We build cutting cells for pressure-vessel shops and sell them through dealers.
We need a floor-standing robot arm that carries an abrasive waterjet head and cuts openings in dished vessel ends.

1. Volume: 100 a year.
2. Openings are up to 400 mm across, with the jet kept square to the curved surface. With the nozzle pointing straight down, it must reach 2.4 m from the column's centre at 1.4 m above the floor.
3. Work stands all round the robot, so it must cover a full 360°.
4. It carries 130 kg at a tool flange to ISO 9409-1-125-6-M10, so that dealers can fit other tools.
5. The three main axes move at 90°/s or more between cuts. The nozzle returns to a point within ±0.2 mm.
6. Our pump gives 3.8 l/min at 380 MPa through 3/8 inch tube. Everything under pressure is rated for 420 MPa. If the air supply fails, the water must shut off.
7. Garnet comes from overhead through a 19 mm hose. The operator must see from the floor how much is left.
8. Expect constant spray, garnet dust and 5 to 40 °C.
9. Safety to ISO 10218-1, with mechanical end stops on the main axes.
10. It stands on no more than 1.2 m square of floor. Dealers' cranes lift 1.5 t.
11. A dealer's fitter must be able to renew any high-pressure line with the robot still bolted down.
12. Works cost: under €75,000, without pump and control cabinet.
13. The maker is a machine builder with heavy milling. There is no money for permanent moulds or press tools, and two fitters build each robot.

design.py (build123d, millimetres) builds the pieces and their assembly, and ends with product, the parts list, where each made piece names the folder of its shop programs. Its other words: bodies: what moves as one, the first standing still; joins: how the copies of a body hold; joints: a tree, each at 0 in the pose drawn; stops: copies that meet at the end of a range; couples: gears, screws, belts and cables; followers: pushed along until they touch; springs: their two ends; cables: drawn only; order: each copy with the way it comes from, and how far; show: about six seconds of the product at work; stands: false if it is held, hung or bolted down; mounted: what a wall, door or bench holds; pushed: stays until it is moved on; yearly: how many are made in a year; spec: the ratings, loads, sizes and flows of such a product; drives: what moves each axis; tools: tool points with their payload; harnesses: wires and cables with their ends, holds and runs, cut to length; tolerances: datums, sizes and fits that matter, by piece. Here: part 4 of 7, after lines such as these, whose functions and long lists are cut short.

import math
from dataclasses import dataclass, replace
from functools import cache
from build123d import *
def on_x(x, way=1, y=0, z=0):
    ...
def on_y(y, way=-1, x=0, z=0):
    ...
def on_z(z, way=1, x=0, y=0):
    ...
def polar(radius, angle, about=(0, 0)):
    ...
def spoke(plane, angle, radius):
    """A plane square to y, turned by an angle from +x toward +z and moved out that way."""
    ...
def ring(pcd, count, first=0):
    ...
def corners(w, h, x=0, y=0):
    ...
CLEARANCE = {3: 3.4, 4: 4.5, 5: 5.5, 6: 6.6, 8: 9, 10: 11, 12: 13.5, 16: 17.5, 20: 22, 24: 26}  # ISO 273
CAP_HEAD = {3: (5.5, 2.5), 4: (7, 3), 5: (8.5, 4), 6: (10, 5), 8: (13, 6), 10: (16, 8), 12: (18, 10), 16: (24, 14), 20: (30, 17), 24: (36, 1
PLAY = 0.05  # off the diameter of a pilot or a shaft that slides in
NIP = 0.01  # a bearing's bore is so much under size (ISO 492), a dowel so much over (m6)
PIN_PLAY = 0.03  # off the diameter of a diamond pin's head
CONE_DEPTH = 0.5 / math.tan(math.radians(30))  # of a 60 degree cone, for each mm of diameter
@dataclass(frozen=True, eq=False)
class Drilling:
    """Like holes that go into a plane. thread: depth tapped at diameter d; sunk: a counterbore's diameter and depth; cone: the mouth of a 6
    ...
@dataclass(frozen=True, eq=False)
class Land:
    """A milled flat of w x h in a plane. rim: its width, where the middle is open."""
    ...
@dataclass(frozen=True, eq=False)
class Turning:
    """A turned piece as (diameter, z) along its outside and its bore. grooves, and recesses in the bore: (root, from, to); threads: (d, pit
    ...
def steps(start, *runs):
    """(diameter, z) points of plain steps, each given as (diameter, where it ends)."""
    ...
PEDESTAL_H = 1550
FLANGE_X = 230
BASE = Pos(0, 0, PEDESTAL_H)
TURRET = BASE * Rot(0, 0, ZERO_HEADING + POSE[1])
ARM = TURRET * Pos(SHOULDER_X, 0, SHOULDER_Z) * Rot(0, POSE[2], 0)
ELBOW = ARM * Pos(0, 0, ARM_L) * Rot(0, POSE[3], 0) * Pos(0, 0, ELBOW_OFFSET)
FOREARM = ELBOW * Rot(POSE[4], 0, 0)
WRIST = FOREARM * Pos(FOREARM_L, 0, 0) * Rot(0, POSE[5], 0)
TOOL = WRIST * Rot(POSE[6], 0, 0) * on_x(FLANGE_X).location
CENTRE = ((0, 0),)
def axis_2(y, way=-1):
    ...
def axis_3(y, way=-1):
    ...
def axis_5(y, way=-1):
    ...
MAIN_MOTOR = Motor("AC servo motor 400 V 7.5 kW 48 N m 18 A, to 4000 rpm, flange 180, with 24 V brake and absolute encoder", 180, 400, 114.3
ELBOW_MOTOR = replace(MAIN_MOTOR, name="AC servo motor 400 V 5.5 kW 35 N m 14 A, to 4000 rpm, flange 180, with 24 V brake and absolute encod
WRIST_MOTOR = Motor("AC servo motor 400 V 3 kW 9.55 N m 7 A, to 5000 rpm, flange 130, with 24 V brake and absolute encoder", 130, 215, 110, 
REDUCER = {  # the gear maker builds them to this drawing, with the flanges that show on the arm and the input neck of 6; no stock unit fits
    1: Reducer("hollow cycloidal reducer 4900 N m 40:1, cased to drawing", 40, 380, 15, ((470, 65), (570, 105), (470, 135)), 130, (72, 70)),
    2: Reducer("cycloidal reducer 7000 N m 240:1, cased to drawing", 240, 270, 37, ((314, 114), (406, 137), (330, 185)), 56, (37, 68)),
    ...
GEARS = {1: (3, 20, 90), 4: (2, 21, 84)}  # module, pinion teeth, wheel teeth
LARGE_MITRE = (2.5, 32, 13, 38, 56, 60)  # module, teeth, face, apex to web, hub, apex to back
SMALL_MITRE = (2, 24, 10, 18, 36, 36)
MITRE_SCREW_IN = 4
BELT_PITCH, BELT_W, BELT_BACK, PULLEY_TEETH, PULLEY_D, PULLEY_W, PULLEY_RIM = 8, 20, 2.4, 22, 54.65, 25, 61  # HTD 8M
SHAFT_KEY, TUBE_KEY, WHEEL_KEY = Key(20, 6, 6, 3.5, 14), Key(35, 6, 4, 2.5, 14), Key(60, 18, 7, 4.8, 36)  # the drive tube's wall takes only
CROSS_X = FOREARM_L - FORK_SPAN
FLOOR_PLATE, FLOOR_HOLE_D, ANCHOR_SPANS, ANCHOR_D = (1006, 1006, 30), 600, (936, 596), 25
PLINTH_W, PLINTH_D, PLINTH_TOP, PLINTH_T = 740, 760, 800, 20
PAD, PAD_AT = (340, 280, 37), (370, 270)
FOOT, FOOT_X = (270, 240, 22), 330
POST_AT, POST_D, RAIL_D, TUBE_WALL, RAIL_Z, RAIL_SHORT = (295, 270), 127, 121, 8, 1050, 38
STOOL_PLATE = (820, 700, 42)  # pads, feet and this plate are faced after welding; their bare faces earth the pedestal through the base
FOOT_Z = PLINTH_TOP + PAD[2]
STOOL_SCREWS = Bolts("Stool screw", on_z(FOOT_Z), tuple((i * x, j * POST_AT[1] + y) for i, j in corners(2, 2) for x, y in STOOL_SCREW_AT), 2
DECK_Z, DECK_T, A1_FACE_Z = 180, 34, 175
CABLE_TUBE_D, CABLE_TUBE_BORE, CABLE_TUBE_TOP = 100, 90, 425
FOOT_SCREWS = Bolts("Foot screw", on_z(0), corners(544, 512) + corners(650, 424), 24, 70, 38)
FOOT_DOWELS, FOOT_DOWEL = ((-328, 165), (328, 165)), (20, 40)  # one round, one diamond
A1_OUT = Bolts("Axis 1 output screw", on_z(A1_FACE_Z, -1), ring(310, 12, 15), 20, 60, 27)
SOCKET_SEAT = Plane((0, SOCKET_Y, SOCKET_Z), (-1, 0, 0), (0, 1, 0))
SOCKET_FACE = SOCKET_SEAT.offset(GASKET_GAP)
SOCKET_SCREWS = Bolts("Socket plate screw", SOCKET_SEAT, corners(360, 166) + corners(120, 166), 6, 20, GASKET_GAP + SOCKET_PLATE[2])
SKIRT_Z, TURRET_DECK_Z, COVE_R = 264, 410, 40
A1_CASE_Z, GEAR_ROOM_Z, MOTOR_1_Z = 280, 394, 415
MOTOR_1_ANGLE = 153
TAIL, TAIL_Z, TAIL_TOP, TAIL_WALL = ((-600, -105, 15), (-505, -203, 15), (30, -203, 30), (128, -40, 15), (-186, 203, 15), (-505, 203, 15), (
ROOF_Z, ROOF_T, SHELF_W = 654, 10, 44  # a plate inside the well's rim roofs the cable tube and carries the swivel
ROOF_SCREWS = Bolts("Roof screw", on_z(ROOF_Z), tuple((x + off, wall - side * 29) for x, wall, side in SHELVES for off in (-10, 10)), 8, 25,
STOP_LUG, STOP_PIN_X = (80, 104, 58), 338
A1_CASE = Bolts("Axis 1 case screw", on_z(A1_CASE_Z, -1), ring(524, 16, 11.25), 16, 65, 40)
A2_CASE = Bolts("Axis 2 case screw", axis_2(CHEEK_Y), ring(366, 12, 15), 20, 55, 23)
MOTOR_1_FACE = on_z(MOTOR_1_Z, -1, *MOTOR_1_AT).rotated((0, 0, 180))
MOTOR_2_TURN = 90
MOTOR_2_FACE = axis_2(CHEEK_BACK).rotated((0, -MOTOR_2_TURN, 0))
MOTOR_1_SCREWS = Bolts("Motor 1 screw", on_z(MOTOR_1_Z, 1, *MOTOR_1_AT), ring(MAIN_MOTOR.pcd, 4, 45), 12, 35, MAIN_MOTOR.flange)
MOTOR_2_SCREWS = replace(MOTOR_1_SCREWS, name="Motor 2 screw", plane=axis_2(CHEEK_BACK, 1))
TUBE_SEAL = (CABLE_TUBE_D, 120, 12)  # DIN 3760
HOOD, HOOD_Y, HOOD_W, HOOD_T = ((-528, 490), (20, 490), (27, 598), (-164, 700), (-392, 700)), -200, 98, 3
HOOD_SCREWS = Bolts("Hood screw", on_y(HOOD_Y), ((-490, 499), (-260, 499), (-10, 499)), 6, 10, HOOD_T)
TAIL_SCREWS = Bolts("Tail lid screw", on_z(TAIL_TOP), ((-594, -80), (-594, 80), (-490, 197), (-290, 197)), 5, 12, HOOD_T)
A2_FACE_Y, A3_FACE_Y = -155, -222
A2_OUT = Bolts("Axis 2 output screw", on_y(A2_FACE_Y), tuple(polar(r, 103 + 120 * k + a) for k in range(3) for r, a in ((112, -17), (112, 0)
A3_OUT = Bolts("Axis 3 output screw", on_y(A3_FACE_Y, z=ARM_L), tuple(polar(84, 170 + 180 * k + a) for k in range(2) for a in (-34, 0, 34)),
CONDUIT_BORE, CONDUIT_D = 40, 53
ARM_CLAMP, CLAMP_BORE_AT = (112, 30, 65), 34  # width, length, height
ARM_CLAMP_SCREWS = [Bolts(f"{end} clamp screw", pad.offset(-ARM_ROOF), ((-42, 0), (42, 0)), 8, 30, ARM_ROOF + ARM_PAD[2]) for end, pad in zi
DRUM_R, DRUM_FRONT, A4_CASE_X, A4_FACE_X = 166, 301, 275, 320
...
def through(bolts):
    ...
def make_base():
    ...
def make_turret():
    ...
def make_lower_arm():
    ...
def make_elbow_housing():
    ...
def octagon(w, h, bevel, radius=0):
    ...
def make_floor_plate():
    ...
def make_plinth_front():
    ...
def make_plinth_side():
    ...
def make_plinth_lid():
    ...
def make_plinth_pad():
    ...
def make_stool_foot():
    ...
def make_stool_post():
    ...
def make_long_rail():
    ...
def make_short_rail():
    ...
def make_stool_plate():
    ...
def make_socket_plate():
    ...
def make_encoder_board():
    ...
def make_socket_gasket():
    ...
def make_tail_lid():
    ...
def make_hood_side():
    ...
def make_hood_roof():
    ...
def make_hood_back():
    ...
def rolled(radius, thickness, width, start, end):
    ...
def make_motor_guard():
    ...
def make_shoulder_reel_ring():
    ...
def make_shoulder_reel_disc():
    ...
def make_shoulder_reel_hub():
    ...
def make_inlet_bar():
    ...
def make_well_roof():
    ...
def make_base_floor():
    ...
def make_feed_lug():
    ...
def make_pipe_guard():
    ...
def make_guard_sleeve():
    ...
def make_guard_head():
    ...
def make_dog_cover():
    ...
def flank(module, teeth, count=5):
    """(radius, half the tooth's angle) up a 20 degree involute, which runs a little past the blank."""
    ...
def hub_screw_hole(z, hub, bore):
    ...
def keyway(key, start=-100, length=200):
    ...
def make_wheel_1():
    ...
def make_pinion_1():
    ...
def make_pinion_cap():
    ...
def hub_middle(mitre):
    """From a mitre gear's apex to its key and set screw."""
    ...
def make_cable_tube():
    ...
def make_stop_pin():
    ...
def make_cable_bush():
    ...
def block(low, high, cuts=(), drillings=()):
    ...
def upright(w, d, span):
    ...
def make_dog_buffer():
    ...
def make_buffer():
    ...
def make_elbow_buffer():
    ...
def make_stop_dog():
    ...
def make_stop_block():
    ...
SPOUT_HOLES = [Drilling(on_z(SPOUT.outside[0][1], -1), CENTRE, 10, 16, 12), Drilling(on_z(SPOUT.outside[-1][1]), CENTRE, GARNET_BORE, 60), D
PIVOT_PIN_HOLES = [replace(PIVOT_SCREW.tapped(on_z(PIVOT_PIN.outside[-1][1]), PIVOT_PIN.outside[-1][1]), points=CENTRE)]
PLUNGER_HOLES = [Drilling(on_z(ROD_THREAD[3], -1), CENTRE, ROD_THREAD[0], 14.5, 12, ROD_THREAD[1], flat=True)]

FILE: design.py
def make_pivot_pin():
    return turned(PIVOT_PIN, PIVOT_PIN_HOLES)


def make_gate_plunger():
    return turned(PLUNGER, PLUNGER_HOLES)


def make_gate_box_pillar():
    return turned(GATE_BOX_PILLAR)


def make_funnel():
    neck, rim = GARNET_BORE / 2, HOPPER_D / 2 - HOPPER_WALL - 0.3
    with BuildPart() as part:
        spin(((neck, 0), (26, 0), (26, FUNNEL_WALL), (neck + FUNNEL_WALL + 1, FUNNEL_WALL, 2), (rim, FUNNEL_H - 4), (rim, FUNNEL_H), (rim - 1, FUNNEL_H), (neck, FUNNEL_WALL)))
    return part.part


# ---------------------------------------------------------------- cutting head

ADAPTER_HOLES = [ADAPTER_SCREWS.clear(sunk=11), BAR_SCREWS.clear(sunk=9), Drilling(on_z(0, -1), TOOL_DOWEL, 10, 13, reamed=True), ZERO_HOLES[6][1]]
HEAD_BAR = ((BAR_U, -BAR[1] / 2, ADAPTER_T), (BAR_U + BAR[0], BAR[1] / 2, ADAPTER_T + BAR[2]), [], [VALVE_SCREWS.clear(), BAR_SCREWS.tapped()])
VALVE_TOP, VALVE_BOTTOM, VALVE_SIDE = on_z(VALVE_Z[0], -1), on_z(VALVE_Z[1]), on_y(VALVE_BLOCK[2] / 2, 1, 0, INLET_Z)
VALVE_BODY = (
    (VALVE_BLOCK[0], -VALVE_BLOCK[2] / 2, VALVE_Z[0]), (VALVE_BLOCK[1], VALVE_BLOCK[2] / 2, VALVE_Z[1]), [],
    [Drilling(VALVE_TOP, CENTRE, 24, SEAL_Z - VALVE_Z[0], 18, FINE, flat=True), Drilling(VALVE_BOTTOM, CENTRE, 20, VALVE_Z[1] - SEAT_Z[0], 18, FINE, flat=True),
     *(Drilling(plane, CENTRE, CHAMBER_D, depth, reamed=True) for plane, depth in ((on_z(SEAT_Z[0]), 34), (on_z(SEAL_Z, -1), 16))),
     Drilling(VALVE_SIDE, CENTRE, 20, INLET_DEPTH, INLET_DEPTH - 2.5, FINE, flat=True), Drilling(VALVE_SIDE.offset(-INLET_DEPTH), CENTRE, INLET_D, 11, cone=INLET_CONE), VALVE_SCREWS.tapped(),
     Drilling(on_y(-VALVE_BLOCK[2] / 2), ((0, SEAL_Z - 2), (0, SEAT_Z[0] + 2)), WEEP_D, 22), Drilling(on_x(VALVE_BLOCK[0], -1, VALVE_BLOCK[2] / 2 - INLET_DEPTH + 2, INLET_Z), CENTRE, WEEP_D, 30)],
)
ACTUATOR_CAP_HOLES = [ACTUATOR_SCREWS.clear(), Drilling(on_z(115, -1), CENTRE, 10, 16, 12), Drilling(on_x(33, 1, 0, SPRING_Z + 30), CENTRE, WEEP_D, 9)]  # the last vents the spring room
ACTUATOR_SIDE_HOLES = [*(Drilling(on_y(side * 47, side, 0, 249), CENTRE, 6, 4) for side in (-1, 1)), Drilling(on_x(43, 1, 0, 265), CENTRE, WEEP_D, 37, sunk=(5, 4.5))]  # for a pin spanner; water that passes the needle's seal weeps out
MIXING_BODY_SIDE_HOLES = [*(Drilling(on_y(side * 20, side, 0, 529), CENTRE, 6, 5) for side in (-1, 1)), Drilling(on_x(20, 1, 0, 520), CENTRE, WEEP_D, 12)]  # for a pin spanner, and to weep
NOZZLE_FLATS = [Land("Spanner flat", on_x(side * 10.5, side, 0, 476), 50, 34, 1.5) for side in (-1, 1)]
MIXING_BODY_HOLES = [
    Drilling(on_z(500, -1), CENTRE, 20, ORIFICE_Z - 500, 18, FINE, flat=True), Drilling(on_z(500, -1), CENTRE, JET_BORE, 118, reamed=True),
    Drilling(ABRASIVE_PORT.offset(3), CENTRE, 8, 26, 14, sunk=(13, 3)),
]
NOZZLE_NUT_HOLES = [Drilling(on_z(601, -1), CENTRE, 20, 25, 18, FINE, flat=True), Drilling(on_z(636), CENTRE, 10, 12)]


def make_adapter():
    return turned(ADAPTER, ADAPTER_HOLES)


def make_head_bar():
    return block(*HEAD_BAR)


def make_valve_block():
    return block(*VALVE_BODY)


def make_actuator_body():
    return turned(ACTUATOR, [ACTUATOR_SCREWS.tapped(), *ACTUATOR_SIDE_HOLES])


def make_actuator_cap():
    return turned(ACTUATOR_CAP, ACTUATOR_CAP_HOLES)


def make_piston():
    return turned(PISTON, PISTON_AIR)


def make_valve_spring():
    with BuildPart() as part:
        barrel(SPRING["outer"], 0, SPRING["fitted_length"], bore=SPRING["outer"] - 2 * SPRING["wire"])
    return part.part


def make_nozzle_tube():
    with BuildPart() as part:
        turn(NOZZLE_TUBE)
        machine(NOZZLE_FLATS)
    return part.part


def make_mixing_body():
    return turned(MIXING_BODY, [*MIXING_BODY_HOLES, *MIXING_BODY_SIDE_HOLES])


def make_nozzle_nut():
    return turned(NOZZLE_NUT, NOZZLE_NUT_HOLES)


# ---------------------------------------------------------------- standard parts

def hexagon(across_flats):
    return outline(ring(across_flats / math.cos(math.radians(30)), 6))


@cache
def sleeve(start, *runs, bore=0):
    """A plain stepped round part."""
    with BuildPart() as part:
        spin([(bore / 2, start), *((d / 2, z) for d, z in steps(start, *runs)), (bore / 2, runs[-1][1])])
    return part.part


@cache
def make_cap_screw(d, length):
    head, key = CAP_HEAD[d]
    with BuildPart() as part:
        spin(((0, -length), (d / 2 - 0.6, -length), (d / 2, 0.6 - length), (d / 2, 0), (head / 2, 0), (head / 2, 0.9 * d), (0.44 * head, d), (0, d)))
        prism(hexagon(key), on_z(d), -0.55 * d, mode=Mode.SUBTRACT)
    return part.part


@cache
def make_set_screw(d, length):
    with BuildPart() as part:
        spin(((0, -length), (d / 2 - 0.6, -length), (d / 2, 0.6 - length), (d / 2, 0), (0, 0)))
        prism(hexagon(d / 2), Plane.XY, -0.45 * d, mode=Mode.SUBTRACT)
    return part.part


@cache
def make_dowel(d, length):
    return turned(Turning(steps(0, (d + NIP, length)), edge=d / 10))

@cache
def make_diamond_pin(d, length, collar=0, collar_h=0):
    """A round shank, one diameter long, and a head that bears on two lands only, toward y."""
    land = d / 5
    with BuildPart() as part:
        turn(Turning(steps(0, (d + NIP, d), (d - PIN_PLAY, length)), edge=d / 10))
        for side in (-1, 1):
            prism(outline([(side * x, y) for x, y in ((land / 2, -d / 2), (d, -d / 2), (d, d / 2), (land / 2, d / 2), (0.4 * d, 0))]), on_z(d), length, mode=Mode.SUBTRACT)
        if collar:
            barrel(d + collar, d, d + collar_h)
    return part.part


@cache
def make_key(key):
    with BuildPart() as part:
        with BuildSketch(on_x(-key.sunk)):
            SlotOverall(key.length, key.w, 90)
        extrude(amount=key.h)
    return part.part


def make_inner_ring(number):
    bore, outside, width = BEARINGS[number]
    return sleeve(0, (bore + 0.32 * (outside - bore), width), bore=bore - NIP)


def make_outer_ring(number):
    bore, outside, width = BEARINGS[number]
    return sleeve(0, (outside, width), bore=bore + 0.32 * (outside - bore) + 0.1)


def make_o_ring(bore, cord):
    with BuildPart() as part:
        Torus((bore + cord) / 2, cord / 2)
    return part.part


def make_lip_seal(bore, outside, width):
    """Its lip is drawn free, inside the shaft that spreads it."""
    r, big = bore / 2, outside / 2
    lip = r - (big - r) / 8
    with BuildPart() as part:
        spin(((lip, 0), (r + 2, 0), (r + 2, width - 2), (big - 2, width - 2), (big - 2, 0), (big, 0), (big, width), (r + 1, width), (lip, 3)))
    return part.part


# ---------------------------------------------------------------- servo motors

BRAKE_L, ENCODER_L = 65, 55


def motor_section(motor):
    return octagon(motor.frame - 2, motor.frame - 2, 0.31 * motor.frame, 4)


@cache
def make_stator(motor):
    back = BRAKE_L + ENCODER_L - motor.length
    with BuildPart() as part:
        prism(motor_section(motor), on_z(-motor.flange), back + motor.flange)
        with BuildSketch(on_z(back + 10)):
            with PolarLocations(motor.frame / 2, 4):
                with GridLocations(1, 12, 1, 5):
                    Rectangle(8, 5)
        extrude(amount=-back - motor.flange - 24, mode=Mode.SUBTRACT)
        prism(octagon(motor.frame, motor.frame, 10), Plane.XY, -motor.flange)
        barrel(motor.pilot - PLAY, 0, 4)
        barrel(motor.shaft[0] + 0.1, back, 4, mode=Mode.SUBTRACT)
        barrel(motor.shoulder[0] + 0.1, -20, 4, mode=Mode.SUBTRACT)
        barrel(motor.frame / 2 + 1, back + 14, -20, mode=Mode.SUBTRACT)
        drill(Drilling(Plane.XY, ring(motor.pcd, 4, 45), CLEARANCE[motor.screw], motor.flange, flat=True))
    return part.part


@cache
def make_rotor(motor):
    back = BRAKE_L + ENCODER_L - motor.length
    d, length = motor.shaft
    key = motor.key
    with BuildPart() as part:
        spin([(0, 25 - motor.length), *((size / 2, z) for size, z in steps(25 - motor.length, (9, back - BRAKE_L + 10), (d, back - 36), (motor.frame / 2, back - 28), (d, back + 14.1), (motor.frame / 2, -20.1), motor.shoulder, (d, length))), (0, length)])
        prism(outline(corners(key.w - PLAY, key.length, 0, length / 2 + 4), key.w / 2 - 0.5), on_x(0), key.top)
        if motor is MAIN_MOTOR:
            drill(PINION_SCREW.tapped())  # DIN 332 D
    return part.part


@cache
def make_brake(motor):
    back = BRAKE_L + ENCODER_L - motor.length
    with BuildPart() as part:
        prism(motor_section(motor), on_z(back), -BRAKE_L)
        for side, d in ((-1, 26), (1, 20)):
            mouth = on_z(motor.socket(side).Z, motor.plugs, motor.socket(side).X, motor.socket(side).Y)
            barrel(d, -36, 0, mouth)
            prism(outline(corners(16, 24, 0, -12 * motor.plugs)), mouth.offset(-35), 18)
        barrel(motor.shaft[0] + 2, back - BRAKE_L, back, mode=Mode.SUBTRACT)
        barrel(motor.frame / 2 + 4, back - 36.3, back - 27.7, mode=Mode.SUBTRACT)
    return part.part


@cache
def make_encoder(motor):
    with BuildPart() as part:
        spin(((0, 0), (0.33 * motor.frame, 0, 8), (0.35 * motor.frame, ENCODER_L), (6, ENCODER_L), (6, 22), (0, 22)), on_z(-motor.length))
    return part.part


# ---------------------------------------------------------------- reducers

END_PLATE, RACE_W, SEAL_W = 10, 16, 8
GREASE_WAYS = {5: [REDUCER_5_PORTS], 6: [Drilling(on_z(-REDUCER[6].case[-1][1], -1), ring(96, 4), 16, END_PLATE)]}


def races(reducer):
    """Where the two main bearings start."""
    return -reducer.gap - 12 - RACE_W, END_PLATE + 4 - reducer.case[-1][1]


def reducer_holes(axis):
    """The holes of the case, and those of the carrier."""
    seat, (outer, case), (inner, output) = REDUCER_SEATS[axis]
    local = lambda frame, *holes: [replace(hole, plane=Plane(seat.inverse() * frame * hole.plane.location), flat=True) for hole in holes]
    zero = ZERO_HOLES[axis][:1] if axis in (4, 6) else ()
    return local(outer, case.clear(depth=case.grip - 0.5), CASE_PINS[axis].over(case.grip - 2), *zero), local(inner, output.tapped(), OUTPUT_PINS[axis].over())


def make_reducer_case(axis):
    reducer = REDUCER[axis]
    length = reducer.case[-1][1]
    with BuildPart() as part:
        spin([(0, -reducer.gap), *(((d - PLAY) / 2, -z) for d, z in Turning(steps(reducer.gap, *reducer.case), edge=1).profile(1)), (0, -length)])
        if axis == 6:
            barrel(60, 48 - A6_FACE_X, -length)
        barrel(reducer.carrier + 1, END_PLATE - length, 0, mode=Mode.SUBTRACT)
        barrel(reducer.journal + 0.1, -200, 0, mode=Mode.SUBTRACT)
        for z, width in ((-reducer.gap - SEAL_W, SEAL_W), *((z, RACE_W) for z in races(reducer))):
            barrel(reducer.carrier + 14, z, z + width, mode=Mode.SUBTRACT)
        drill(*reducer_holes(axis)[0], *GREASE_WAYS.get(axis, ()))
    return part.part


def make_reducer_carrier(axis):
    reducer = REDUCER[axis]
    back = END_PLATE + 1 - reducer.case[-1][1]
    with BuildPart() as part:
        turn(Turning(steps(back, (reducer.carrier - PLAY, 0)), edge=1))
        for z in races(reducer):
            barrel(reducer.carrier + 1, z - 0.1, z + RACE_W + 0.1, bore=reducer.carrier - 4.1, mode=Mode.SUBTRACT)
        barrel(reducer.journal + 12, back, back + 30, mode=Mode.SUBTRACT)
        if axis in GEARS:
            barrel(reducer.journal - 24, back, 0, mode=Mode.SUBTRACT)
        elif axis in (2, 3):
            barrel(44, back, back + 46, mode=Mode.SUBTRACT)
        if axis == 4:
            barrel(DRIVE_TUBE_SEAL[1], -DRIVE_TUBE_SEAL[2], 0, mode=Mode.SUBTRACT)
        drill(*reducer_holes(axis)[1])
    return part.part


def make_main_bearing(axis):
    return sleeve(0, (REDUCER[axis].carrier + 14, RACE_W), bore=REDUCER[axis].carrier - 4)


def make_reducer_input(axis):
    reducer = REDUCER[axis]
    length = reducer.case[-1][1]
    inner = END_PLATE - length
    with BuildPart() as part:
        barrel(reducer.journal, -length - 0.1, inner + 1)
        barrel(reducer.journal + 10, inner + 0.1, inner + 30)
        barrel(reducer.journal + 10, -length - 3, -length - 0.1) if axis != 6 else barrel(reducer.journal, SMALL_MITRE[5] + MITRE_SPACER[2] - A6_FACE_X, -length)
        if axis == 1:
            top = A1_FACE_Z - WHEEL_1_Z
            barrel(170, top, -length - 1)
            barrel(WHEEL_1.inside[0][0] - PLAY, top - 10, top)
            drill(CENTRE_GEAR_HOLES)
        elif axis in (2, 3):
            barrel(MAIN_MOTOR.shaft[0], -length - 5, inner + 31, mode=Mode.SUBTRACT)
            keyway(MAIN_MOTOR.key, -length - 5, 60)
        else:
            key, end, middle = INPUT_ENDS[axis]
            barrel(key.d, end, -length - 1)
            add(Pos(key.d / 2, 0, middle) * make_key(key), mode=Mode.SUBTRACT if axis == 6 else Mode.ADD)  # on input 6 the key goes in after the spacer
        if axis in GEARS:
            barrel(reducer.journal - 24, -200, 0, mode=Mode.SUBTRACT)
    return part.part


CENTRE_GEAR_HOLES = WHEEL_1_SCREWS.tapped(on_z(A1_FACE_Z - WHEEL_1_Z, -1))
INPUT_ENDS = {  # key, the shaft's end, the key's middle
    4: (WHEEL_KEY, WHEEL_4_X - A4_FACE_X, WHEEL_4_X + WHEEL_4.outside[-1][1] / 2 - A4_FACE_X),
    5: (SHAFT_KEY, A5_CASE_Y - CROSS_SHAFTS["Near"][4] - PULLEY_W - A5_FACE_Y, A5_CASE_Y - CROSS_SHAFTS["Near"][4] - PULLEY_W / 2 - A5_FACE_Y),
    6: (SHAFT_KEY, SMALL_MITRE[3] - A6_FACE_X, hub_middle(SMALL_MITRE) - A6_FACE_X),
}
REDUCER_SEATS = {  # its output face, the screws of its case, the screws of its carrier
    1: (TURRET * on_z(A1_FACE_Z, -1).location, (TURRET, A1_CASE), (BASE, A1_OUT)),
    2: (TURRET * axis_2(A2_FACE_Y).location, (TURRET, A2_CASE), (ARM, A2_OUT)),
    3: (ELBOW * axis_3(A3_FACE_Y).location, (ELBOW, A3_CASE), (ARM, A3_OUT)),
    4: (ELBOW * on_x(A4_FACE_X).location, (ELBOW, A4_CASE), (FOREARM, A4_OUT)),
    5: (FOREARM * axis_5(A5_FACE_Y, 1).location, (FOREARM, A5_CASE), (WRIST, A5_OUT)),
    6: (WRIST * on_x(A6_FACE_X).location, (WRIST, A6_CASE), (TOOL * Pos(0, 0, -FLANGE_X), A6_OUT)),
}


# ---------------------------------------------------------------- stock gears, pulleys and belts

def keyed_bore(key, hub, screw_z):
    barrel(key.d, -100, 100, mode=Mode.SUBTRACT)
    keyway(key)
    drill(hub_screw_hole(screw_z, hub, key.d))


@cache
def make_mitre_gear(mitre, key):
    """A straight mitre gear with its apex at the origin and a tooth toward +x."""
    module, teeth, face, web, hub, back = mitre
    cone = module * teeth / math.sqrt(2)
    at = lambda along, high: ((along + high) / math.sqrt(2), (along - high) / math.sqrt(2))
    side = [(at(cone, q - cone), q * a) for q, a in flank(module, teeth * math.sqrt(2), 4)]
    section = [polar(r / z, 360 * k / teeth + way * arc / r) for k in range(teeth) for way in (-1, 1) for (r, z), arc in side[::-way]]
    shrink = 1 - face / cone
    tip, root = at(cone, 0.95 * module), at(cone, -1.5 * module)
    toe, toe_root = [(r * shrink, z * shrink) for r, z in (tip, root)]
    with BuildPart() as part:
        loft([on_z(z) * outline([(x * z, y * z) for x, y in section]) for z in (toe[1] - 1, root[1] + 1)], ruled=True)
        spin((toe_root, toe, tip, root), mode=Mode.INTERSECT)
        low = at(cone, -1.4 * module)
        spin(((0, web), (toe_root[0] - 1, web), (low[0] * shrink, low[1] * shrink), low, (hub / 2, root[1] + 2), (hub / 2, back), (0, back)))
        keyed_bore(key, hub, back - MITRE_SCREW_IN)
    return part.part


@cache
def toothed_wheel():
    with BuildPart() as part:
        with BuildSketch():
            Circle(PULLEY_D / 2)
            with PolarLocations(PULLEY_D / 2 - 0.8, PULLEY_TEETH, 180 / PULLEY_TEETH):
                Circle(2.6, mode=Mode.SUBTRACT)
        extrude(amount=PULLEY_W)
        barrel(PULLEY_RIM, 0, 1.5)
        barrel(PULLEY_RIM, PULLEY_W - 1.5, PULLEY_W)
    return part.part


@cache
def make_pulley(key):
    with BuildPart() as part:
        add(toothed_wheel())
        keyed_bore(key, PULLEY_D + 1, PULLEY_W / 2)
    return part.part


def make_idler_pulley():
    """With the outer rings of its bearings."""
    bore, outside, width = IDLER_BEARING
    with BuildPart() as part:
        add(toothed_wheel())
        barrel(bore + 4.1, 0, PULLEY_W, mode=Mode.SUBTRACT)
        for start in (0, (PULLEY_W + width) / 2):
            barrel(outside, start, start + (PULLEY_W - width) / 2, mode=Mode.SUBTRACT)
    return part.part


def make_idler_inner_ring():
    bore, _, width = IDLER_BEARING
    return sleeve((PULLEY_W - width) / 2, (bore + 4, (PULLEY_W + width) / 2), bore=bore - NIP)


def make_belt(*wheels):
    """The belt's back, round a pulley at the origin and like ones at these places; without its teeth"""
    centres = Wire.make_polygon(((0, 0), *wheels), close=len(wheels) > 1)
    back, inside = (centres.offset_2d(PULLEY_D / 2 + more) for more in (BELT_BACK, 0.05))
    with BuildPart() as part:
        prism(Face(back) - Face(inside), on_z((PULLEY_W - BELT_W) / 2), BELT_W)
    return part.part


# ---------------------------------------------------------------- fittings

CLAMP_HOLES = replace(HOOD_CLAMP_SCREWS.tapped(Plane.XY), thread=18, depth=21)
CYLINDER_HOLES = [GATE_SCREWS.tapped(Plane.XY), GATE_BOX_SCREW.tapped(on_z(-GATE_CYLINDER_L, -1))]


def make_conduit_clamp():
    w, length, h = ARM_CLAMP
    with BuildPart() as part:
        prism(outline(((-w / 2, 0), (w / 2, 0), (w / 2, -h / 2, 6), (30, -h, 10), (-30, -h, 10), (-w / 2, -h / 2, 6))), on_y(length / 2), length)
        barrel(CONDUIT_D, -length, length, on_y(0, 1, 0, -CLAMP_BORE_AT), mode=Mode.SUBTRACT)
        drill(CLAMP_HOLES)
    return part.part


def make_pipe_clamp(size, bolts, bore):
    w, length, h = size
    return block(*upright(w, length, (0, h)), drillings=[bolts.clear(on_z(h)), Drilling(on_y(-length / 2, -1, 0, h / 2), CENTRE, bore, length)])


def make_nut(d, across_flats, height):
    return plate(hexagon(across_flats), height, [(d, CENTRE)])


def make_conduit_gland():
    with BuildPart() as part:
        prism(outline(corners(86, 86), 9), Plane.XY, GLAND_SCREWS.grip)
        spin(((0, 0), (41, 0), (41, 18, 6), (33, 18), (32, 30, 2), (0, 30)))
        barrel(CONDUIT_D, 0, 30, mode=Mode.SUBTRACT)
        drill(GLAND_SCREWS.clear(on_z(GLAND_SCREWS.grip, 1, -GLAND_OFF[0], -GLAND_OFF[1])))
    return part.part


def make_power_socket(k):
    w, h = SOCKET_CUTOUTS[k]
    with BuildPart() as part:
        prism(outline(corners(w + 27, h + 8), 4), Plane.XY, 4)
        prism(outline(corners(w + 7, h + 8), 4), Plane.XY, 28)
        prism(outline(corners(w - 2, h - 1), 2), Plane.XY, -16)
        prism(outline(corners(w, h + 1), 2), on_z(28), -14, mode=Mode.SUBTRACT)
        drill(Drilling(on_z(4), corners(*SOCKET_FIXINGS[k]), CLEARANCE[4], 5))
    return part.part


def make_cable_entry(which):
    w, h = ENTRY_WINDOWS[which]
    return plate(outline(corners(w + 34, h + 22), 6), ENTRY_T, [through(ENTRY_SCREWS[which]), *((d, [p]) for p, d in GROMMETS[which].values())])


def make_signal_socket():
    with BuildPart() as part:
        prism(outline(corners(36, 36), 3), Plane.XY, 4)
        barrel(23, -14, 24)
        barrel(19, 12, 24, mode=Mode.SUBTRACT)
        drill(Drilling(on_z(4), corners(28, 28), CLEARANCE[3], 5))
    return part.part


def make_washer(d, bore, thickness):
    with BuildPart() as part:
        barrel(d, 0, thickness, bore=bore)
    return part.part


def make_circlip(d, bore, thickness):
    return rolled(bore / 2, (d - bore) / 2, thickness, 12, 348)


def spacer_hole(d):
    return Drilling(Plane.XY, CENTRE, d, 2 * d + 1, 2 * d)


def make_spacer(d, across_flats, length, stud):
    with BuildPart() as part:
        prism(hexagon(across_flats), Plane.XY, -length)
        barrel(d, -length - stud, -length)
        drill(spacer_hole(d))
    return part.part


def make_fitting(which):
    """A screw-in fitting with its shoulder on z = 0."""
    _, thread, depth, across_flats, nut, spigot, length, bore = FITTINGS[which]
    nose, reach, tip = NOSES.get(which, (thread, depth, thread - 1))
    with BuildPart() as part:
        barrel(thread, -depth, 0)
        spin(((0, -reach), (tip / 2, -reach), (nose / 2, CONE_DEPTH * (nose - tip) - reach), (nose / 2, 0), (0, 0)))
        prism(hexagon(across_flats), Plane.XY, nut)
        barrel(spigot, nut, length)
        barrel(bore, -reach, length, mode=Mode.SUBTRACT)
    return part.part


FITTINGS = {  # name, thread, its length, across flats, nut, spigot, length, bore
    "Water gland": ("high-pressure gland and collar on its coned tube end, 3/8 inch, 420 MPa, M20 x 1.5", 20, 15, 27, 22, 16, 30, 3),
    "Air fitting": ("push-in fitting M10, 12 mm hose", 10, 9, 19, 14, 18, 32, 6),
    "Abrasive nipple": ("push-in abrasive inlet nipple M8, 10 mm hose", 8, 9, 10, 6, 14, 38, 5),
    "Spout fitting": ("push-in fitting M10, 10 mm hose", 10, 9, 14, 10, 15, 36, 7),
    "Garnet inlet": ("crimped end for 19 mm hose, M20 x 1.5, with dip tube", 20, 12, 27, 8, 20, 24, 14),
}
GLAND_GAP = 2
NOSES = {  # diameter, reach, diameter of the tip
    "Water gland": (PRESSURE_TUBE_D, GLAND_GAP + INLET_DEPTH + CONE_DEPTH * (INLET_CONE - TUBE_TIP_D), TUBE_TIP_D),  # seals in the port's cone
    "Abrasive nipple": (6.5, NIPPLE_REACH, 6),  # keeps the liner from turning
    "Garnet inlet": (17, 70, 16),  # garnet stops coming when it covers this
}


def tube_socket(plane):
    d, pitch, length = TUBE_THREAD
    return Drilling(plane, CENTRE, d, length, length - 1, pitch, flat=True)


UNION_SOCKETS = [tube_socket(on_x(way * NUT_X, way, 0, UNION_BORE_Z)) for way in (1, -1)]
SPINDLE_SOCKET = tube_socket(on_z(-SPINDLE_L, -1))
FEED_SOCKETS = [tube_socket(on_z(FEED_Z + FEED_NUT_Z)), tube_socket(on_y(FEED_NUT_Z, 1, 0, FEED_Z))]


def coned_port(socket, depth, nut=GLAND_NUT):
    """A gland nut with its collar, the seat for the tube's cone, and the bore to this depth; as one with the fitting"""
    prism(hexagon(nut[0]), socket.plane, -nut[1])
    drill(socket, Drilling(socket.plane.offset(-socket.depth), CENTRE, INLET_D, depth - socket.depth, cone=INLET_CONE))


def fitting_block(sockets):
    Box(*UNION, align=(Align.CENTER, Align.CENTER, Align.MIN))
    for socket in sockets:
        coned_port(socket, NUT_X)
    drill(UNION_SCREWS.clear())


def make_standpipe():
    r, tip = PRESSURE_TUBE_D / 2, TUBE_TIP_D / 2
    cone = 2 * CONE_DEPTH * (r - tip)
    with BuildPart() as part:
        spin(((PRESSURE_BORE / 2, 0), (tip, 0), (r, cone), (r, STANDPIPE_L - cone), (tip, STANDPIPE_L), (PRESSURE_BORE / 2, STANDPIPE_L)))
    return part.part


def make_feed_elbow():
    t, side = FEED_ELBOW
    with BuildPart() as part:
        prism(outline(corners(side, side, 0, FEED_Z), 2), on_x(-t / 2), t)
        for socket in FEED_SOCKETS:
            coned_port(socket, FEED_NUT_Z + 2)
        drill(FEED_SCREWS.tapped())
    return part.part


def make_union():
    with BuildPart() as part:
        fitting_block(UNION_SOCKETS)
    return part.part


def make_swivel_body():
    with BuildPart() as part:
        fitting_block(UNION_SOCKETS[:1])
        add(sleeve(0, (16 + PLAY, 8 - PLAY), (26 + PLAY, 16 + PLAY), (10 + PLAY, UNION_BORE_Z + 3)), mode=Mode.SUBTRACT)
    return part.part


def make_swivel_spindle():
    with BuildPart() as part:
        add(sleeve(SPINDLE_NUT[1] - SPINDLE_L, (16, 8), (26, 16), (10, UNION_BORE_Z - 3)))
        prism(hexagon(SPINDLE_FLATS), on_z(SPINDLE_NUT[1] - SPINDLE_L), 30)
        coned_port(SPINDLE_SOCKET, SPINDLE_L + UNION_BORE_Z, SPINDLE_NUT)
    return part.part


def make_tube_coupling():
    with BuildPart() as part:
        prism(hexagon(30), on_z(-26), 52)
        prism(hexagon(21), on_z(-44), 88)
        barrel(PRESSURE_TUBE_D, -44, 44, mode=Mode.SUBTRACT)
    return part.part


def make_gate_cylinder():
    with BuildPart() as part:
        prism(outline(corners(47, 47), 6), Plane.XY, -GATE_CYLINDER_L)
        barrel(12, 0, -GATE_HOSE_AT[0], on_x(0, -1, 0, GATE_PORT_Z))
        barrel(15, -8, 14, on_z(GATE_PORT_Z, 1, *GATE_HOSE_AT))
        barrel(32, -80, -70 + GATE_STROKE, mode=Mode.SUBTRACT)
        barrel(GATE_D, -70, 0, mode=Mode.SUBTRACT)
        drill(*CYLINDER_HOLES)
    return part.part


def make_splash_guard():
    with BuildPart() as part:
        spin(((4.5, 638), (44, 638, 20), (53, 668), (49, 668), (41, 643, 15), (12, 643), (12, 656), (4.5, 656)))
    return part.part


def make_gate_rod():
    """The cylinder's piston and rod, drawn run out."""
    d, _, tip, shoulder = ROD_THREAD
    return sleeve(GATE_STROKE - 80, (32 - 2 * PLAY, GATE_STROKE - 70), (GATE_D - PLAY, shoulder), (d, tip))


def make_pinch_tube():
    """Drawn round, as the open gate leaves it."""
    return sleeve(0, (PINCH_TUBE_D, GATE_BLOCK_Z[1] - PINCH_TUBE_Z), bore=GARNET_BORE)


def make_pivot_bush():
    bore, outside, flange, thickness = PIVOT_BUSH
    return sleeve(0, (flange, thickness), (outside + 0.04, thickness + HANGER[1]), bore=bore)


def make_grommet():
    return sleeve(-2, (GROMMET_D + 4, 0), (GROMMET_D, GATE_BOX[1]), (GROMMET_D + 4, GATE_BOX[1] + 2), bore=GATE_HOSE_D)


def make_needle():
    d, _, tip, shoulder = NEEDLE_THREAD
    return sleeve(tip, (d, shoulder), (5, shoulder + 1.5), (NEEDLE_D, SEAT_Z[0]))


def make_needle_seal():
    """Its nose guides the needle, which would else buckle under the spring."""
    return sleeve(ACTUATOR.outside[-1][1], (22.4, SEAL_Z - 1), (SEAL_LAND, SEAL_Z), (CHAMBER_D - 0.2, GUIDE_Z), bore=NEEDLE_D + PLAY)


def make_valve_seat():
    return sleeve(SEAT_Z[0], (SEAL_LAND, SEAT_Z[0] + 1), (INSERT_D, SEAT_Z[1] - 1), (SEAL_LAND, SEAT_Z[1]), bore=1.2)


def make_orifice():
    top = NOZZLE_TUBE.outside[-1][1]
    with BuildPart() as part:
        add(sleeve(top, (SEAL_LAND, top + 1), (18, ORIFICE_Z), (FOCUS_D, LINER_Z), bore=ORIFICE_D))
        barrel(2, top + 2, LINER_Z, mode=Mode.SUBTRACT)
    return part.part


def make_mixing_liner():
    with BuildPart() as part:
        barrel(FOCUS_D, LINER_Z + 0.1, FOCUS_Z[0], bore=LINER_BORE)
        drill(Drilling(ABRASIVE_PORT, CENTRE, 6.7, NIPPLE_REACH + 0.2, flat=True), Drilling(ABRASIVE_PORT, CENTRE, 5, NIPPLE_REACH + 5, flat=True))
    return part.part


def make_focusing_tube():
    return sleeve(FOCUS_Z[0], (FOCUS_D, FOCUS_Z[1]), bore=FOCUS_BORE)


def make_ferrule():
    return sleeve(MIXING_BODY.outside[-1][1], (INSERT_D, 626), bore=FOCUS_D)


def make_needle_bearing():
    bore, outside, width = BEARINGS["HK2020"]
    return sleeve(0, (outside, width), bore=bore + PLAY)


def make_reducer_seal(axis):
    return make_lip_seal(REDUCER[axis].carrier - PLAY, REDUCER[axis].carrier + 14, SEAL_W)


# ---------------------------------------------------------------- places

def at(frame, plane, z=0, turned_by=0):
    return frame * plane.location * Pos(0, 0, z) * Rot(0, 0, turned_by)


def along(frame, z):
    return frame * Pos(0, 0, z)


def half_pitch(teeth):
    return Rot(0, 0, 180 / teeth)


SIDES = (-1, 1)
PLINTH_Z = (FLOOR_PLATE[2] + PLINTH_TOP) / 2
FOOT_PINS = [BASE * Pos(x, -y, -FOOT_DOWEL[1] / 2) for x, y in FOOT_DOWELS]
MOTORS = {1: MAIN_MOTOR, 2: MAIN_MOTOR, 3: ELBOW_MOTOR, 4: WRIST_MOTOR, 5: WRIST_MOTOR, 6: WRIST_MOTOR}
MOTOR = {1: at(TURRET, MOTOR_1_FACE), 2: at(TURRET, MOTOR_2_FACE), 3: at(ELBOW, MOTOR_3_FACE), 4: at(ELBOW, MOTOR_4_FACE), 5: at(ELBOW, MOTOR_5_FACE), 6: at(ELBOW, MOTOR_6_FACE)}
ROTOR = MOTOR | {4: MOTOR[4] * half_pitch(GEARS[4][1])}
SEAT = {axis: seat for axis, (seat, _, _) in REDUCER_SEATS.items()}
SEAL = {axis: along(seat, -REDUCER[axis].gap - SEAL_W) for axis, seat in SEAT.items()}
CENTRE_WHEEL = at(TURRET, on_z(WHEEL_1_Z), turned_by=MOTOR_1_ANGLE)
PINION = {1: along(ROTOR[1], MAIN_MOTOR.shoulder[1]), 4: along(ROTOR[4], WRIST_MOTOR.shaft[1] - PINION_4.outside[-1][1])}
DRIVE_LINE = at(FOREARM, on_x(0))
CARTRIDGE = {which: frame for which, (_, frame, *_) in CROSS_SHAFTS.items()}
CROSS = {which: frame * half_pitch(mitre[1]) for which, (_, frame, mitre, *_) in CROSS_SHAFTS.items()}
CROSS_BEARINGS = [along(frame, cartridge.inside[k][1]) for cartridge, frame, *_ in CROSS_SHAFTS.values() for k in (0, 3)]
TUBE_BEARINGS = [along(DRIVE_LINE, x) for x in TUBE_BEARING_X]
THROAT_BEARING = along(DRIVE_LINE, THROAT_BEARING_X)
IDLERS = [at(FOREARM, bolts.plane) * Pos(*IDLER_AT) for bolts in IDLER_SCREWS]
IDLER_PULLEYS = [along(place, ECCENTRIC.outside[1][1] - (PULLEY_W - IDLER_BEARING[2]) / 2) for place in IDLERS]
SUPPORT_BEARING = at(FOREARM, axis_5(SUPPORT_Y, 1))
MITRES = {  # place, size, key
    "Tube": (at(FOREARM, on_x(CROSS_X, -1)), LARGE_MITRE, TUBE_KEY),
    "Shaft": (at(FOREARM, on_x(CROSS_X, -1)), SMALL_MITRE, SHAFT_KEY),
    **{which: (along(CROSS[which], -apex), mitre, SHAFT_KEY) for which, (_, _, mitre, apex, _) in CROSS_SHAFTS.items()},
    "Input 6": (at(WRIST, on_x(0)), SMALL_MITRE, SHAFT_KEY),
}

PULLEYS = {  # place, key
    "Motor 5": (along(MOTOR[5], PULLEY_5_X - MOTOR_PLATE_X), WRIST_MOTOR.key),
    "Motor 6": (along(MOTOR[6], PULLEY_6_X - MOTOR_PLATE_X), WRIST_MOTOR.key),
    "Tube": (along(DRIVE_LINE, PULLEY_5_X), TUBE_KEY),
    "Shaft": (along(DRIVE_LINE, PULLEY_6_X), SHAFT_KEY),
    **{which: (along(CROSS[which], start), SHAFT_KEY) for which, (*_, start) in CROSS_SHAFTS.items()},
    "Input 5": (along(SEAT[5], INPUT_ENDS[5][1]), SHAFT_KEY),
}
HUBS = {  # where its set screw stands on the axis, key
    "Pinion 4": (along(PINION[4], HUB_SCREW_Z["Pinion 4"]), WRIST_MOTOR.key),
    "Wheel 4": (at(ELBOW, on_x(WHEEL_4_X), HUB_SCREW_Z["Wheel 4"]), WHEEL_KEY),
    **{f"{which} mitre": (along(place, mitre[5] - MITRE_SCREW_IN), key) for which, (place, mitre, key) in MITRES.items()},
    **{f"{which} pulley": (along(place, PULLEY_W / 2), key) for which, (place, key) in PULLEYS.items()},
}
KEYS = {
    **{f"{which} mitre": place * Pos(key.d / 2, 0, hub_middle(mitre)) for which, (place, mitre, key) in MITRES.items()},
    **{f"{which} pulley": place * Pos(key.d / 2, 0, PULLEY_W / 2) for which, (place, key) in PULLEYS.items() if which in MITRES},
}
KEYED_HUBS = {"Tube key": [hub for hub in KEYS if HUBS[hub][1] is TUBE_KEY], "Key": [hub for hub in KEYS if HUBS[hub][1] is SHAFT_KEY]}
SPACED_MITRES = (*CROSS_SHAFTS, "Input 6")
MOTOR_PLATES = [Plane((MOTOR_PLATE_X + MOTOR_PLATE_T * (side < 0), side * MOTOR_AT[0], MOTOR_AT[1]), (0, side, 0), (side, 0, 0)) for side in SIDES]
REEL_BRACKET = Plane(BRACKET_FACE.from_local_coords((BRACKET_START, 0, BRACKET_TUBE[1] / 2)), BRACKET_FACE.y_dir, BRACKET_FACE.x_dir)
REEL_ARM = Plane(BRACKET_FACE.from_local_coords((ELBOW_REEL_Y - BRACKET_TUBE[1] / 2, 0, 0)), BRACKET_FACE.y_dir, -BRACKET_FACE.z_dir)
UNIONS = [at(TURRET, on_z(MOTOR_1_Z, 1, INLET_AT[0], INLET_AT[1] + INLET_UNION_Y), INLET_BAR[2], 90), at(ELBOW, on_z(LID_TOP, 1, LID_UNION_X, LINE_Y))]
SWIVEL = at(TURRET, ROOF_SCREWS.plane, ROOF_T, 90)
GUARD_TOP = along(SWIVEL, GUARD_HEAD_Z - ROOF_Z - ROOF_T)
TUBE_CLAMPS = [*(at(ARM, spoke(on_y(y, z=z), a, r)) for z, y, r, angles in REEL_CLAMPS for a in angles),
               at(TURRET, INLET_SCREWS.plane, INLET_BAR[2]) * Pos(0, INLET_CLAMP_Y), ELBOW * Pos(*LID_CLAMP_AT, LID_TOP)]
ON_REELS = 4  # these are screwed from outside the disc, onto nuts
CLAMP_SCREW_SEATS = [along(place, TUBE_CLAMP[2] - REEL_T) * Rot(180, 0, 0) for place in TUBE_CLAMPS[:ON_REELS]] + TUBE_CLAMPS[ON_REELS:]
PIVOT_SEATS = [at(ELBOW, PIVOT_SCREW.plane.reverse()) * Pos(x, -z) for x, z in PIVOT_SCREW.points]  # like pins carry the hanger and its two rings
BUFFER_FRAMES = {1: at(BASE, DOG_FLOOR), 2: at(ARM, STOP_BLOCK_FACE), 3: ARM}
BUFFERS = {axis: [at(frame, bolts.plane) for bolts in BUFFER_SCREWS[axis]] for axis, frame in BUFFER_FRAMES.items()}
CLAMPS = [at(TURRET, HOOD_CLAMP_SCREWS.plane), *(at(ARM, bolts.plane) for bolts in ARM_CLAMP_SCREWS)]
GLAND = at(ELBOW, GLAND_SCREWS.plane) * Pos(*GLAND_OFF)
ENTRY = {"Base": at(BASE, ENTRY_SCREWS["Base"].plane), "Roof": at(TURRET, ENTRY_SCREWS["Roof"].plane)}
PLUGS = {link: [at(frame, holes.plane) * Pos(*p) for holes in sets for p in holes.points]
         for link, frame, sets in (("turret", TURRET, TURRET_PORTS), ("elbow", ELBOW, ELBOW_PORTS), ("forearm", FOREARM, FOREARM_PORTS), ("wrist", WRIST, WRIST_PORTS))}
FLANGE = along(TOOL, -FLANGE_X)
FITTING = {"Water gland": at(TOOL, VALVE_SIDE, GLAND_GAP), "Air fitting": at(TOOL, ACTUATOR_CAP_HOLES[1].plane), "Abrasive nipple": at(TOOL, ABRASIVE_PORT),
           "Garnet inlet": at(FEEDER, on_z(TOP_CAP_Z[1], 1, GARNET_INLET_X)), "Spout fitting": at(along(FEEDER, GATE_BLOCK_Z[0]), SPOUT_HOLES[0].plane)}
COUPLING = at(ARM, Plane((Vector(LINK_TUBE[1]) + Vector(LINK_TUBE[2])) / 2, z_dir=Vector(LINK_TUBE[2]) - Vector(LINK_TUBE[1])))

if __name__ == "__main__":
    assembly = Compound(children=[
        Location() * make_floor_plate(),  # Floor plate-1
        *[on_y(side * (PLINTH_D / 2 - PLINTH_T), side, 0, PLINTH_Z).location * make_plinth_front() for side in SIDES],  # Plinth front
        *[on_x(side * (PLINTH_W / 2 - PLINTH_T), side, 0, PLINTH_Z).location * make_plinth_side() for side in SIDES],  # Plinth side
        Pos(0, 0, PLINTH_TOP) * make_plinth_lid(),  # Plinth lid-1
        *[Rot(0, 0, a) * Pos(PAD_AT[0], side * PAD_AT[1], PLINTH_TOP) * make_plinth_pad() for a in (0, 180) for side in SIDES],  # Plinth pad
        *[Rot(0, 0, a) * Pos(FOOT_X, side * POST_AT[1], FOOT_Z) * make_stool_foot() for a in (0, 180) for side in SIDES],  # Stool foot
        *[Rot(0, 0, a) * Pos(POST_AT[0], side * POST_AT[1], FOOT_Z + FOOT[2]) * make_stool_post() for a in (0, 180) for side in SIDES],  # Stool post
        *[on_x(0, 1, side * POST_AT[1], RAIL_Z).location * make_long_rail() for side in SIDES],  # Long rail
        *[on_y(0, -1, side * POST_AT[0], RAIL_Z).location * make_short_rail() for side in SIDES],  # Short rail
        Pos(0, 0, PEDESTAL_H - STOOL_PLATE[2]) * make_stool_plate(),  # Stool plate-1
        *STOOL_SCREWS.screws(),  # Stool screw

        BASE * make_base(),  # Base-1
        *FOOT_SCREWS.screws(BASE),  # Foot screw
        FOOT_PINS[0] * make_dowel(*FOOT_DOWEL),  # Foot dowel-1
        FOOT_PINS[1] * make_diamond_pin(*FOOT_DOWEL),  # Foot diamond pin-1
        along(BASE, CABLE_TUBE_Z) * make_cable_tube(),  # Cable tube-1
        *[at(BASE, plane) * make_cable_bush() for plane in (on_z(CABLE_TUBE_Z, -1), on_z(CABLE_TUBE_TOP))],  # Cable bush
        BASE * make_base_floor(),  # Base floor-1
        *BASE_FLOOR_SCREWS.screws(BASE),  # Base floor screw
        BASE * make_pipe_guard(),  # Pipe guard-1
        along(BASE, BASE_FLOOR_T) * make_guard_sleeve(),  # Guard sleeve-1
        GUARD_TOP * make_guard_head(),  # Guard head-1
        at(GUARD_TOP, on_x(PIPE_GUARD_D / 2 + SET_SCREW[1], z=GUARD_HEAD_SCREW_Z)) * make_set_screw(*SET_SCREW),  # Guard head screw-1
        at(BASE, FEED_SCREWS.plane) * make_feed_lug(),  # Feed lug-1
        BASE * make_feed_elbow(),  # Feed elbow-1
        *FEED_SCREWS.screws(BASE),  # Feed elbow screw
        along(BASE, STANDPIPE_Z) * make_standpipe(),  # Standpipe-1
        at(BASE, DOG_FLOOR) * make_stop_dog(),  # Stop dog-1
        *[place * make_dog_buffer() for place in BUFFERS[1]],  # Dog buffer
        at(BASE, DOG_SCREWS.plane) * make_dog_cover(),  # Dog cover-1
        *DOG_SCREWS.screws(BASE),  # Dog cover screw
        *A1_OUT.screws(BASE),  # Axis 1 output screw
        *OUTPUT_PINS[1].pins(BASE),  # Axis 1 output dowel
        at(BASE, SOCKET_SEAT) * make_socket_gasket(),  # Socket gasket-1
        at(BASE, SOCKET_FACE) * make_socket_plate(),  # Socket plate-1
        *SOCKET_SCREWS.screws(BASE),  # Socket plate screw
        at(BASE, POWER_SOCKET_SCREWS.plane) * Pos(*POWER_SOCKETS[0]) * make_power_socket(0),  # Shoulder power socket-1
        at(BASE, POWER_SOCKET_SCREWS.plane) * Pos(*POWER_SOCKETS[1]) * make_power_socket(1),  # Arm power socket-1
        *POWER_SOCKET_SCREWS.screws(BASE),  # Power socket screw
        at(BASE, SIGNAL_SOCKET_SCREWS.plane) * Pos(*SIGNAL_SOCKET) * make_signal_socket(),  # Signal socket-1
        *SIGNAL_SOCKET_SCREWS.screws(BASE),  # Signal socket screw
        *[at(BASE, BOARD_FACE) * Pos(*p) * make_spacer(*BOARD_SPACER) for p in BOARD_HOLES],  # Board spacer
        at(BASE, BOARD_FACE) * make_encoder_board(),  # Encoder board-1
        *BOARD_SCREWS.screws(BASE),  # Board screw
        *[at(BASE, bolts.plane) * Pos(*p) * make_washer(*LOCK_WASHER) for bolts in (EARTH_SCREWS, BASE_EARTH_SCREW) for p in bolts.points],  # Earth lock washer
        *BASE_EARTH_SCREW.screws(BASE),  # Base earth screw
        *EARTH_SCREWS.screws(BASE),  # Earth screw
        ENTRY["Base"] * make_cable_entry("Base"),  # Base cable entry-1
        *ENTRY_SCREWS["Base"].screws(BASE),  # Base entry screw

        SEAT[1] * make_reducer_case(1),  # Reducer 1 case-1
        SEAT[1] * make_reducer_carrier(1),  # Reducer 1 carrier-1
        SEAT[1] * Rot(0, 0, -MOTOR_1_ANGLE) * make_reducer_input(1),  # Reducer 1 input-1
        *[along(SEAT[1], z) * make_main_bearing(1) for z in races(REDUCER[1])],  # Reducer 1 bearing
        SEAL[1] * make_reducer_seal(1),  # Reducer 1 seal-1
        *A1_CASE.screws(TURRET),  # Axis 1 case screw
        *CASE_PINS[1].pins(TURRET),  # Axis 1 case dowel
        CENTRE_WHEEL * make_wheel_1(),  # Wheel 1-1
        *WHEEL_1_SCREWS.screws(CENTRE_WHEEL),  # Centre wheel screw
        PINION[1] * make_pinion_1(),  # Pinion 1-1
        along(PINION[1], PINION_1_L) * make_pinion_cap(),  # Pinion cap-1
        *PINION_SCREW.screws(ROTOR[1]),  # Pinion screw
        TURRET * make_turret(),  # Turret-1
        along(TURRET, MOTOR_1_Z - TUBE_SEAL[2]) * make_lip_seal(*TUBE_SEAL),  # Cable tube seal-1
        TURRET * Pos(STOP_PIN_X, 0, SKIRT_Z) * make_stop_pin(),  # Stop pin-1
        *[MOTOR[axis] * make_stator(MAIN_MOTOR) for axis in (1, 2)],  # Main motor stator
        *[ROTOR[axis] * make_rotor(MAIN_MOTOR) for axis in (1, 2)],  # Main motor rotor
        *[MOTOR[axis] * make_brake(MAIN_MOTOR) for axis in (1, 2)],  # Main motor brake
        *[MOTOR[axis] * make_encoder(MAIN_MOTOR) for axis in (1, 2)],  # Main motor encoder
        *MOTOR_1_SCREWS.screws(TURRET),  # Motor 1 screw
        *MOTOR_2_SCREWS.screws(TURRET),  # Motor 2 screw
        ENTRY["Roof"] * make_cable_entry("Roof"),  # Roof cable entry-1
        *ENTRY_SCREWS["Roof"].screws(TURRET),  # Roof entry screw
        along(TURRET, TAIL_TOP) * make_tail_lid(),  # Tail lid-1
        *TAIL_SCREWS.screws(TURRET),  # Tail lid screw
        at(TURRET, on_y(HOOD_Y)) * make_hood_side(),  # Hood side-1
        at(TURRET, on_y(HOOD_Y)) * make_hood_roof(),  # Hood roof-1
        at(TURRET, on_y(HOOD_Y + HOOD_W + HOOD_T)) * make_hood_back(),  # Hood back-1
        *HOOD_SCREWS.screws(TURRET),  # Hood screw
        *[place * make_conduit_clamp() for place in CLAMPS],  # Conduit clamp
        *HOOD_CLAMP_SCREWS.screws(TURRET),  # Hood clamp screw
        at(TURRET, axis_2(GUARD_Y[1])) * make_motor_guard(),  # Motor guard-1
        *[at(TURRET, bolts.plane) * make_washer(*GUARD_SPACER) for bolts in GUARD_SCREWS],  # Guard spacer
        *[screw for bolts in GUARD_SCREWS for screw in bolts.screws(TURRET)],  # Guard screw
        at(TURRET, axis_2(GUARD_Y[1] + REEL_T)) * make_shoulder_reel_ring(),  # Shoulder reel ring-1
        at(TURRET, axis_2(GUARD_Y[1] + REEL_T + REEL_GAP)) * make_shoulder_reel_hub(),  # Shoulder reel hub-1
        at(TURRET, axis_2(GUARD_Y[1] + 2 * REEL_T + REEL_GAP)) * make_shoulder_reel_disc(),  # Shoulder reel disc-1
        at(TURRET, INLET_SCREWS.plane) * make_inlet_bar(),  # Inlet bar-1
        *INLET_SCREWS.screws(TURRET),  # Inlet bar screw
        *[place * make_union() for place in UNIONS],  # Union
        *[screw for place in (*UNIONS, SWIVEL) for screw in UNION_SCREWS.screws(place)],  # Union screw
        *[place * make_pipe_clamp(TUBE_CLAMP, TUBE_CLAMP_SCREWS, PRESSURE_TUBE_D) for place in TUBE_CLAMPS],  # Tube clamp
        *[screw for place in CLAMP_SCREW_SEATS for screw in TUBE_CLAMP_SCREWS.screws(place)],  # Tube clamp screw
        *[place * Pos(*p, TUBE_CLAMP[2]) * make_nut(*CLAMP_NUT) for place in TUBE_CLAMPS[:ON_REELS] for p in TUBE_CLAMP_SCREWS.points],  # Tube clamp nut
        at(TURRET, ROOF_SCREWS.plane) * make_well_roof(),  # Well roof-1
        *ROOF_SCREWS.screws(TURRET),  # Roof screw
        SWIVEL * make_swivel_body(),  # Swivel body-1
        SWIVEL * make_swivel_spindle(),  # Swivel spindle-1

        SEAT[2] * make_reducer_case(2),  # Reducer 2 case-1
        SEAT[2] * make_reducer_carrier(2),  # Reducer 2 carrier-1
        SEAT[2] * Rot(0, 0, MOTOR_2_TURN) * make_reducer_input(2),  # Reducer 2 input-1
        *[along(SEAT[2], z) * make_main_bearing(2) for z in races(REDUCER[2])],  # Reducer 2 bearing
        SEAL[2] * make_reducer_seal(2),  # Reducer 2 seal-1
        *A2_CASE.screws(TURRET),  # Axis 2 case screw
        *CASE_PINS[2].pins(TURRET),  # Axis 2 case dowel
        ARM * make_lower_arm(),  # Lower arm-1
        *A2_OUT.screws(ARM),  # Axis 2 output screw
        *OUTPUT_PINS[2].pins(ARM),  # Axis 2 output dowel
        *A3_OUT.screws(ARM),  # Axis 3 output screw
        *OUTPUT_PINS[3].pins(ARM),  # Axis 3 output dowel
        *ARM_CLAMP_SCREWS[0].screws(ARM),  # Shoulder clamp screw
        *ARM_CLAMP_SCREWS[1].screws(ARM),  # Elbow clamp screw
        at(ARM, STOP_BLOCK_FACE) * make_stop_block(),  # Stop block-1
        *STOP_BLOCK_SCREWS.screws(ARM),  # Stop block screw
        *[place * make_buffer() for place in BUFFERS[2]],  # Buffer
        *[place * make_elbow_buffer() for place in BUFFERS[3]],  # Elbow buffer
        *[screw for axis, frame in BUFFER_FRAMES.items() for bolts in BUFFER_SCREWS[axis] for screw in bolts.screws(frame)],  # Buffer screw
        COUPLING * make_tube_coupling(),  # Tube coupling-1

        SEAT[3] * make_reducer_case(3),  # Reducer 3 case-1
        SEAT[3] * make_reducer_carrier(3),  # Reducer 3 carrier-1
        SEAT[3] * make_reducer_input(3),  # Reducer 3 input-1
        *[along(SEAT[3], z) * make_main_bearing(3) for z in races(REDUCER[3])],  # Reducer 3 bearing
        SEAL[3] * make_reducer_seal(3),  # Reducer 3 seal-1
        *A3_CASE.screws(ELBOW),  # Axis 3 case screw
        *CASE_PINS[3].pins(ELBOW),  # Axis 3 case dowel
        ELBOW * make_elbow_housing(),  # Elbow housing-1
        MOTOR[3] * make_stator(ELBOW_MOTOR),  # Elbow motor stator-1
        ROTOR[3] * make_rotor(ELBOW_MOTOR),  # Elbow motor rotor-1
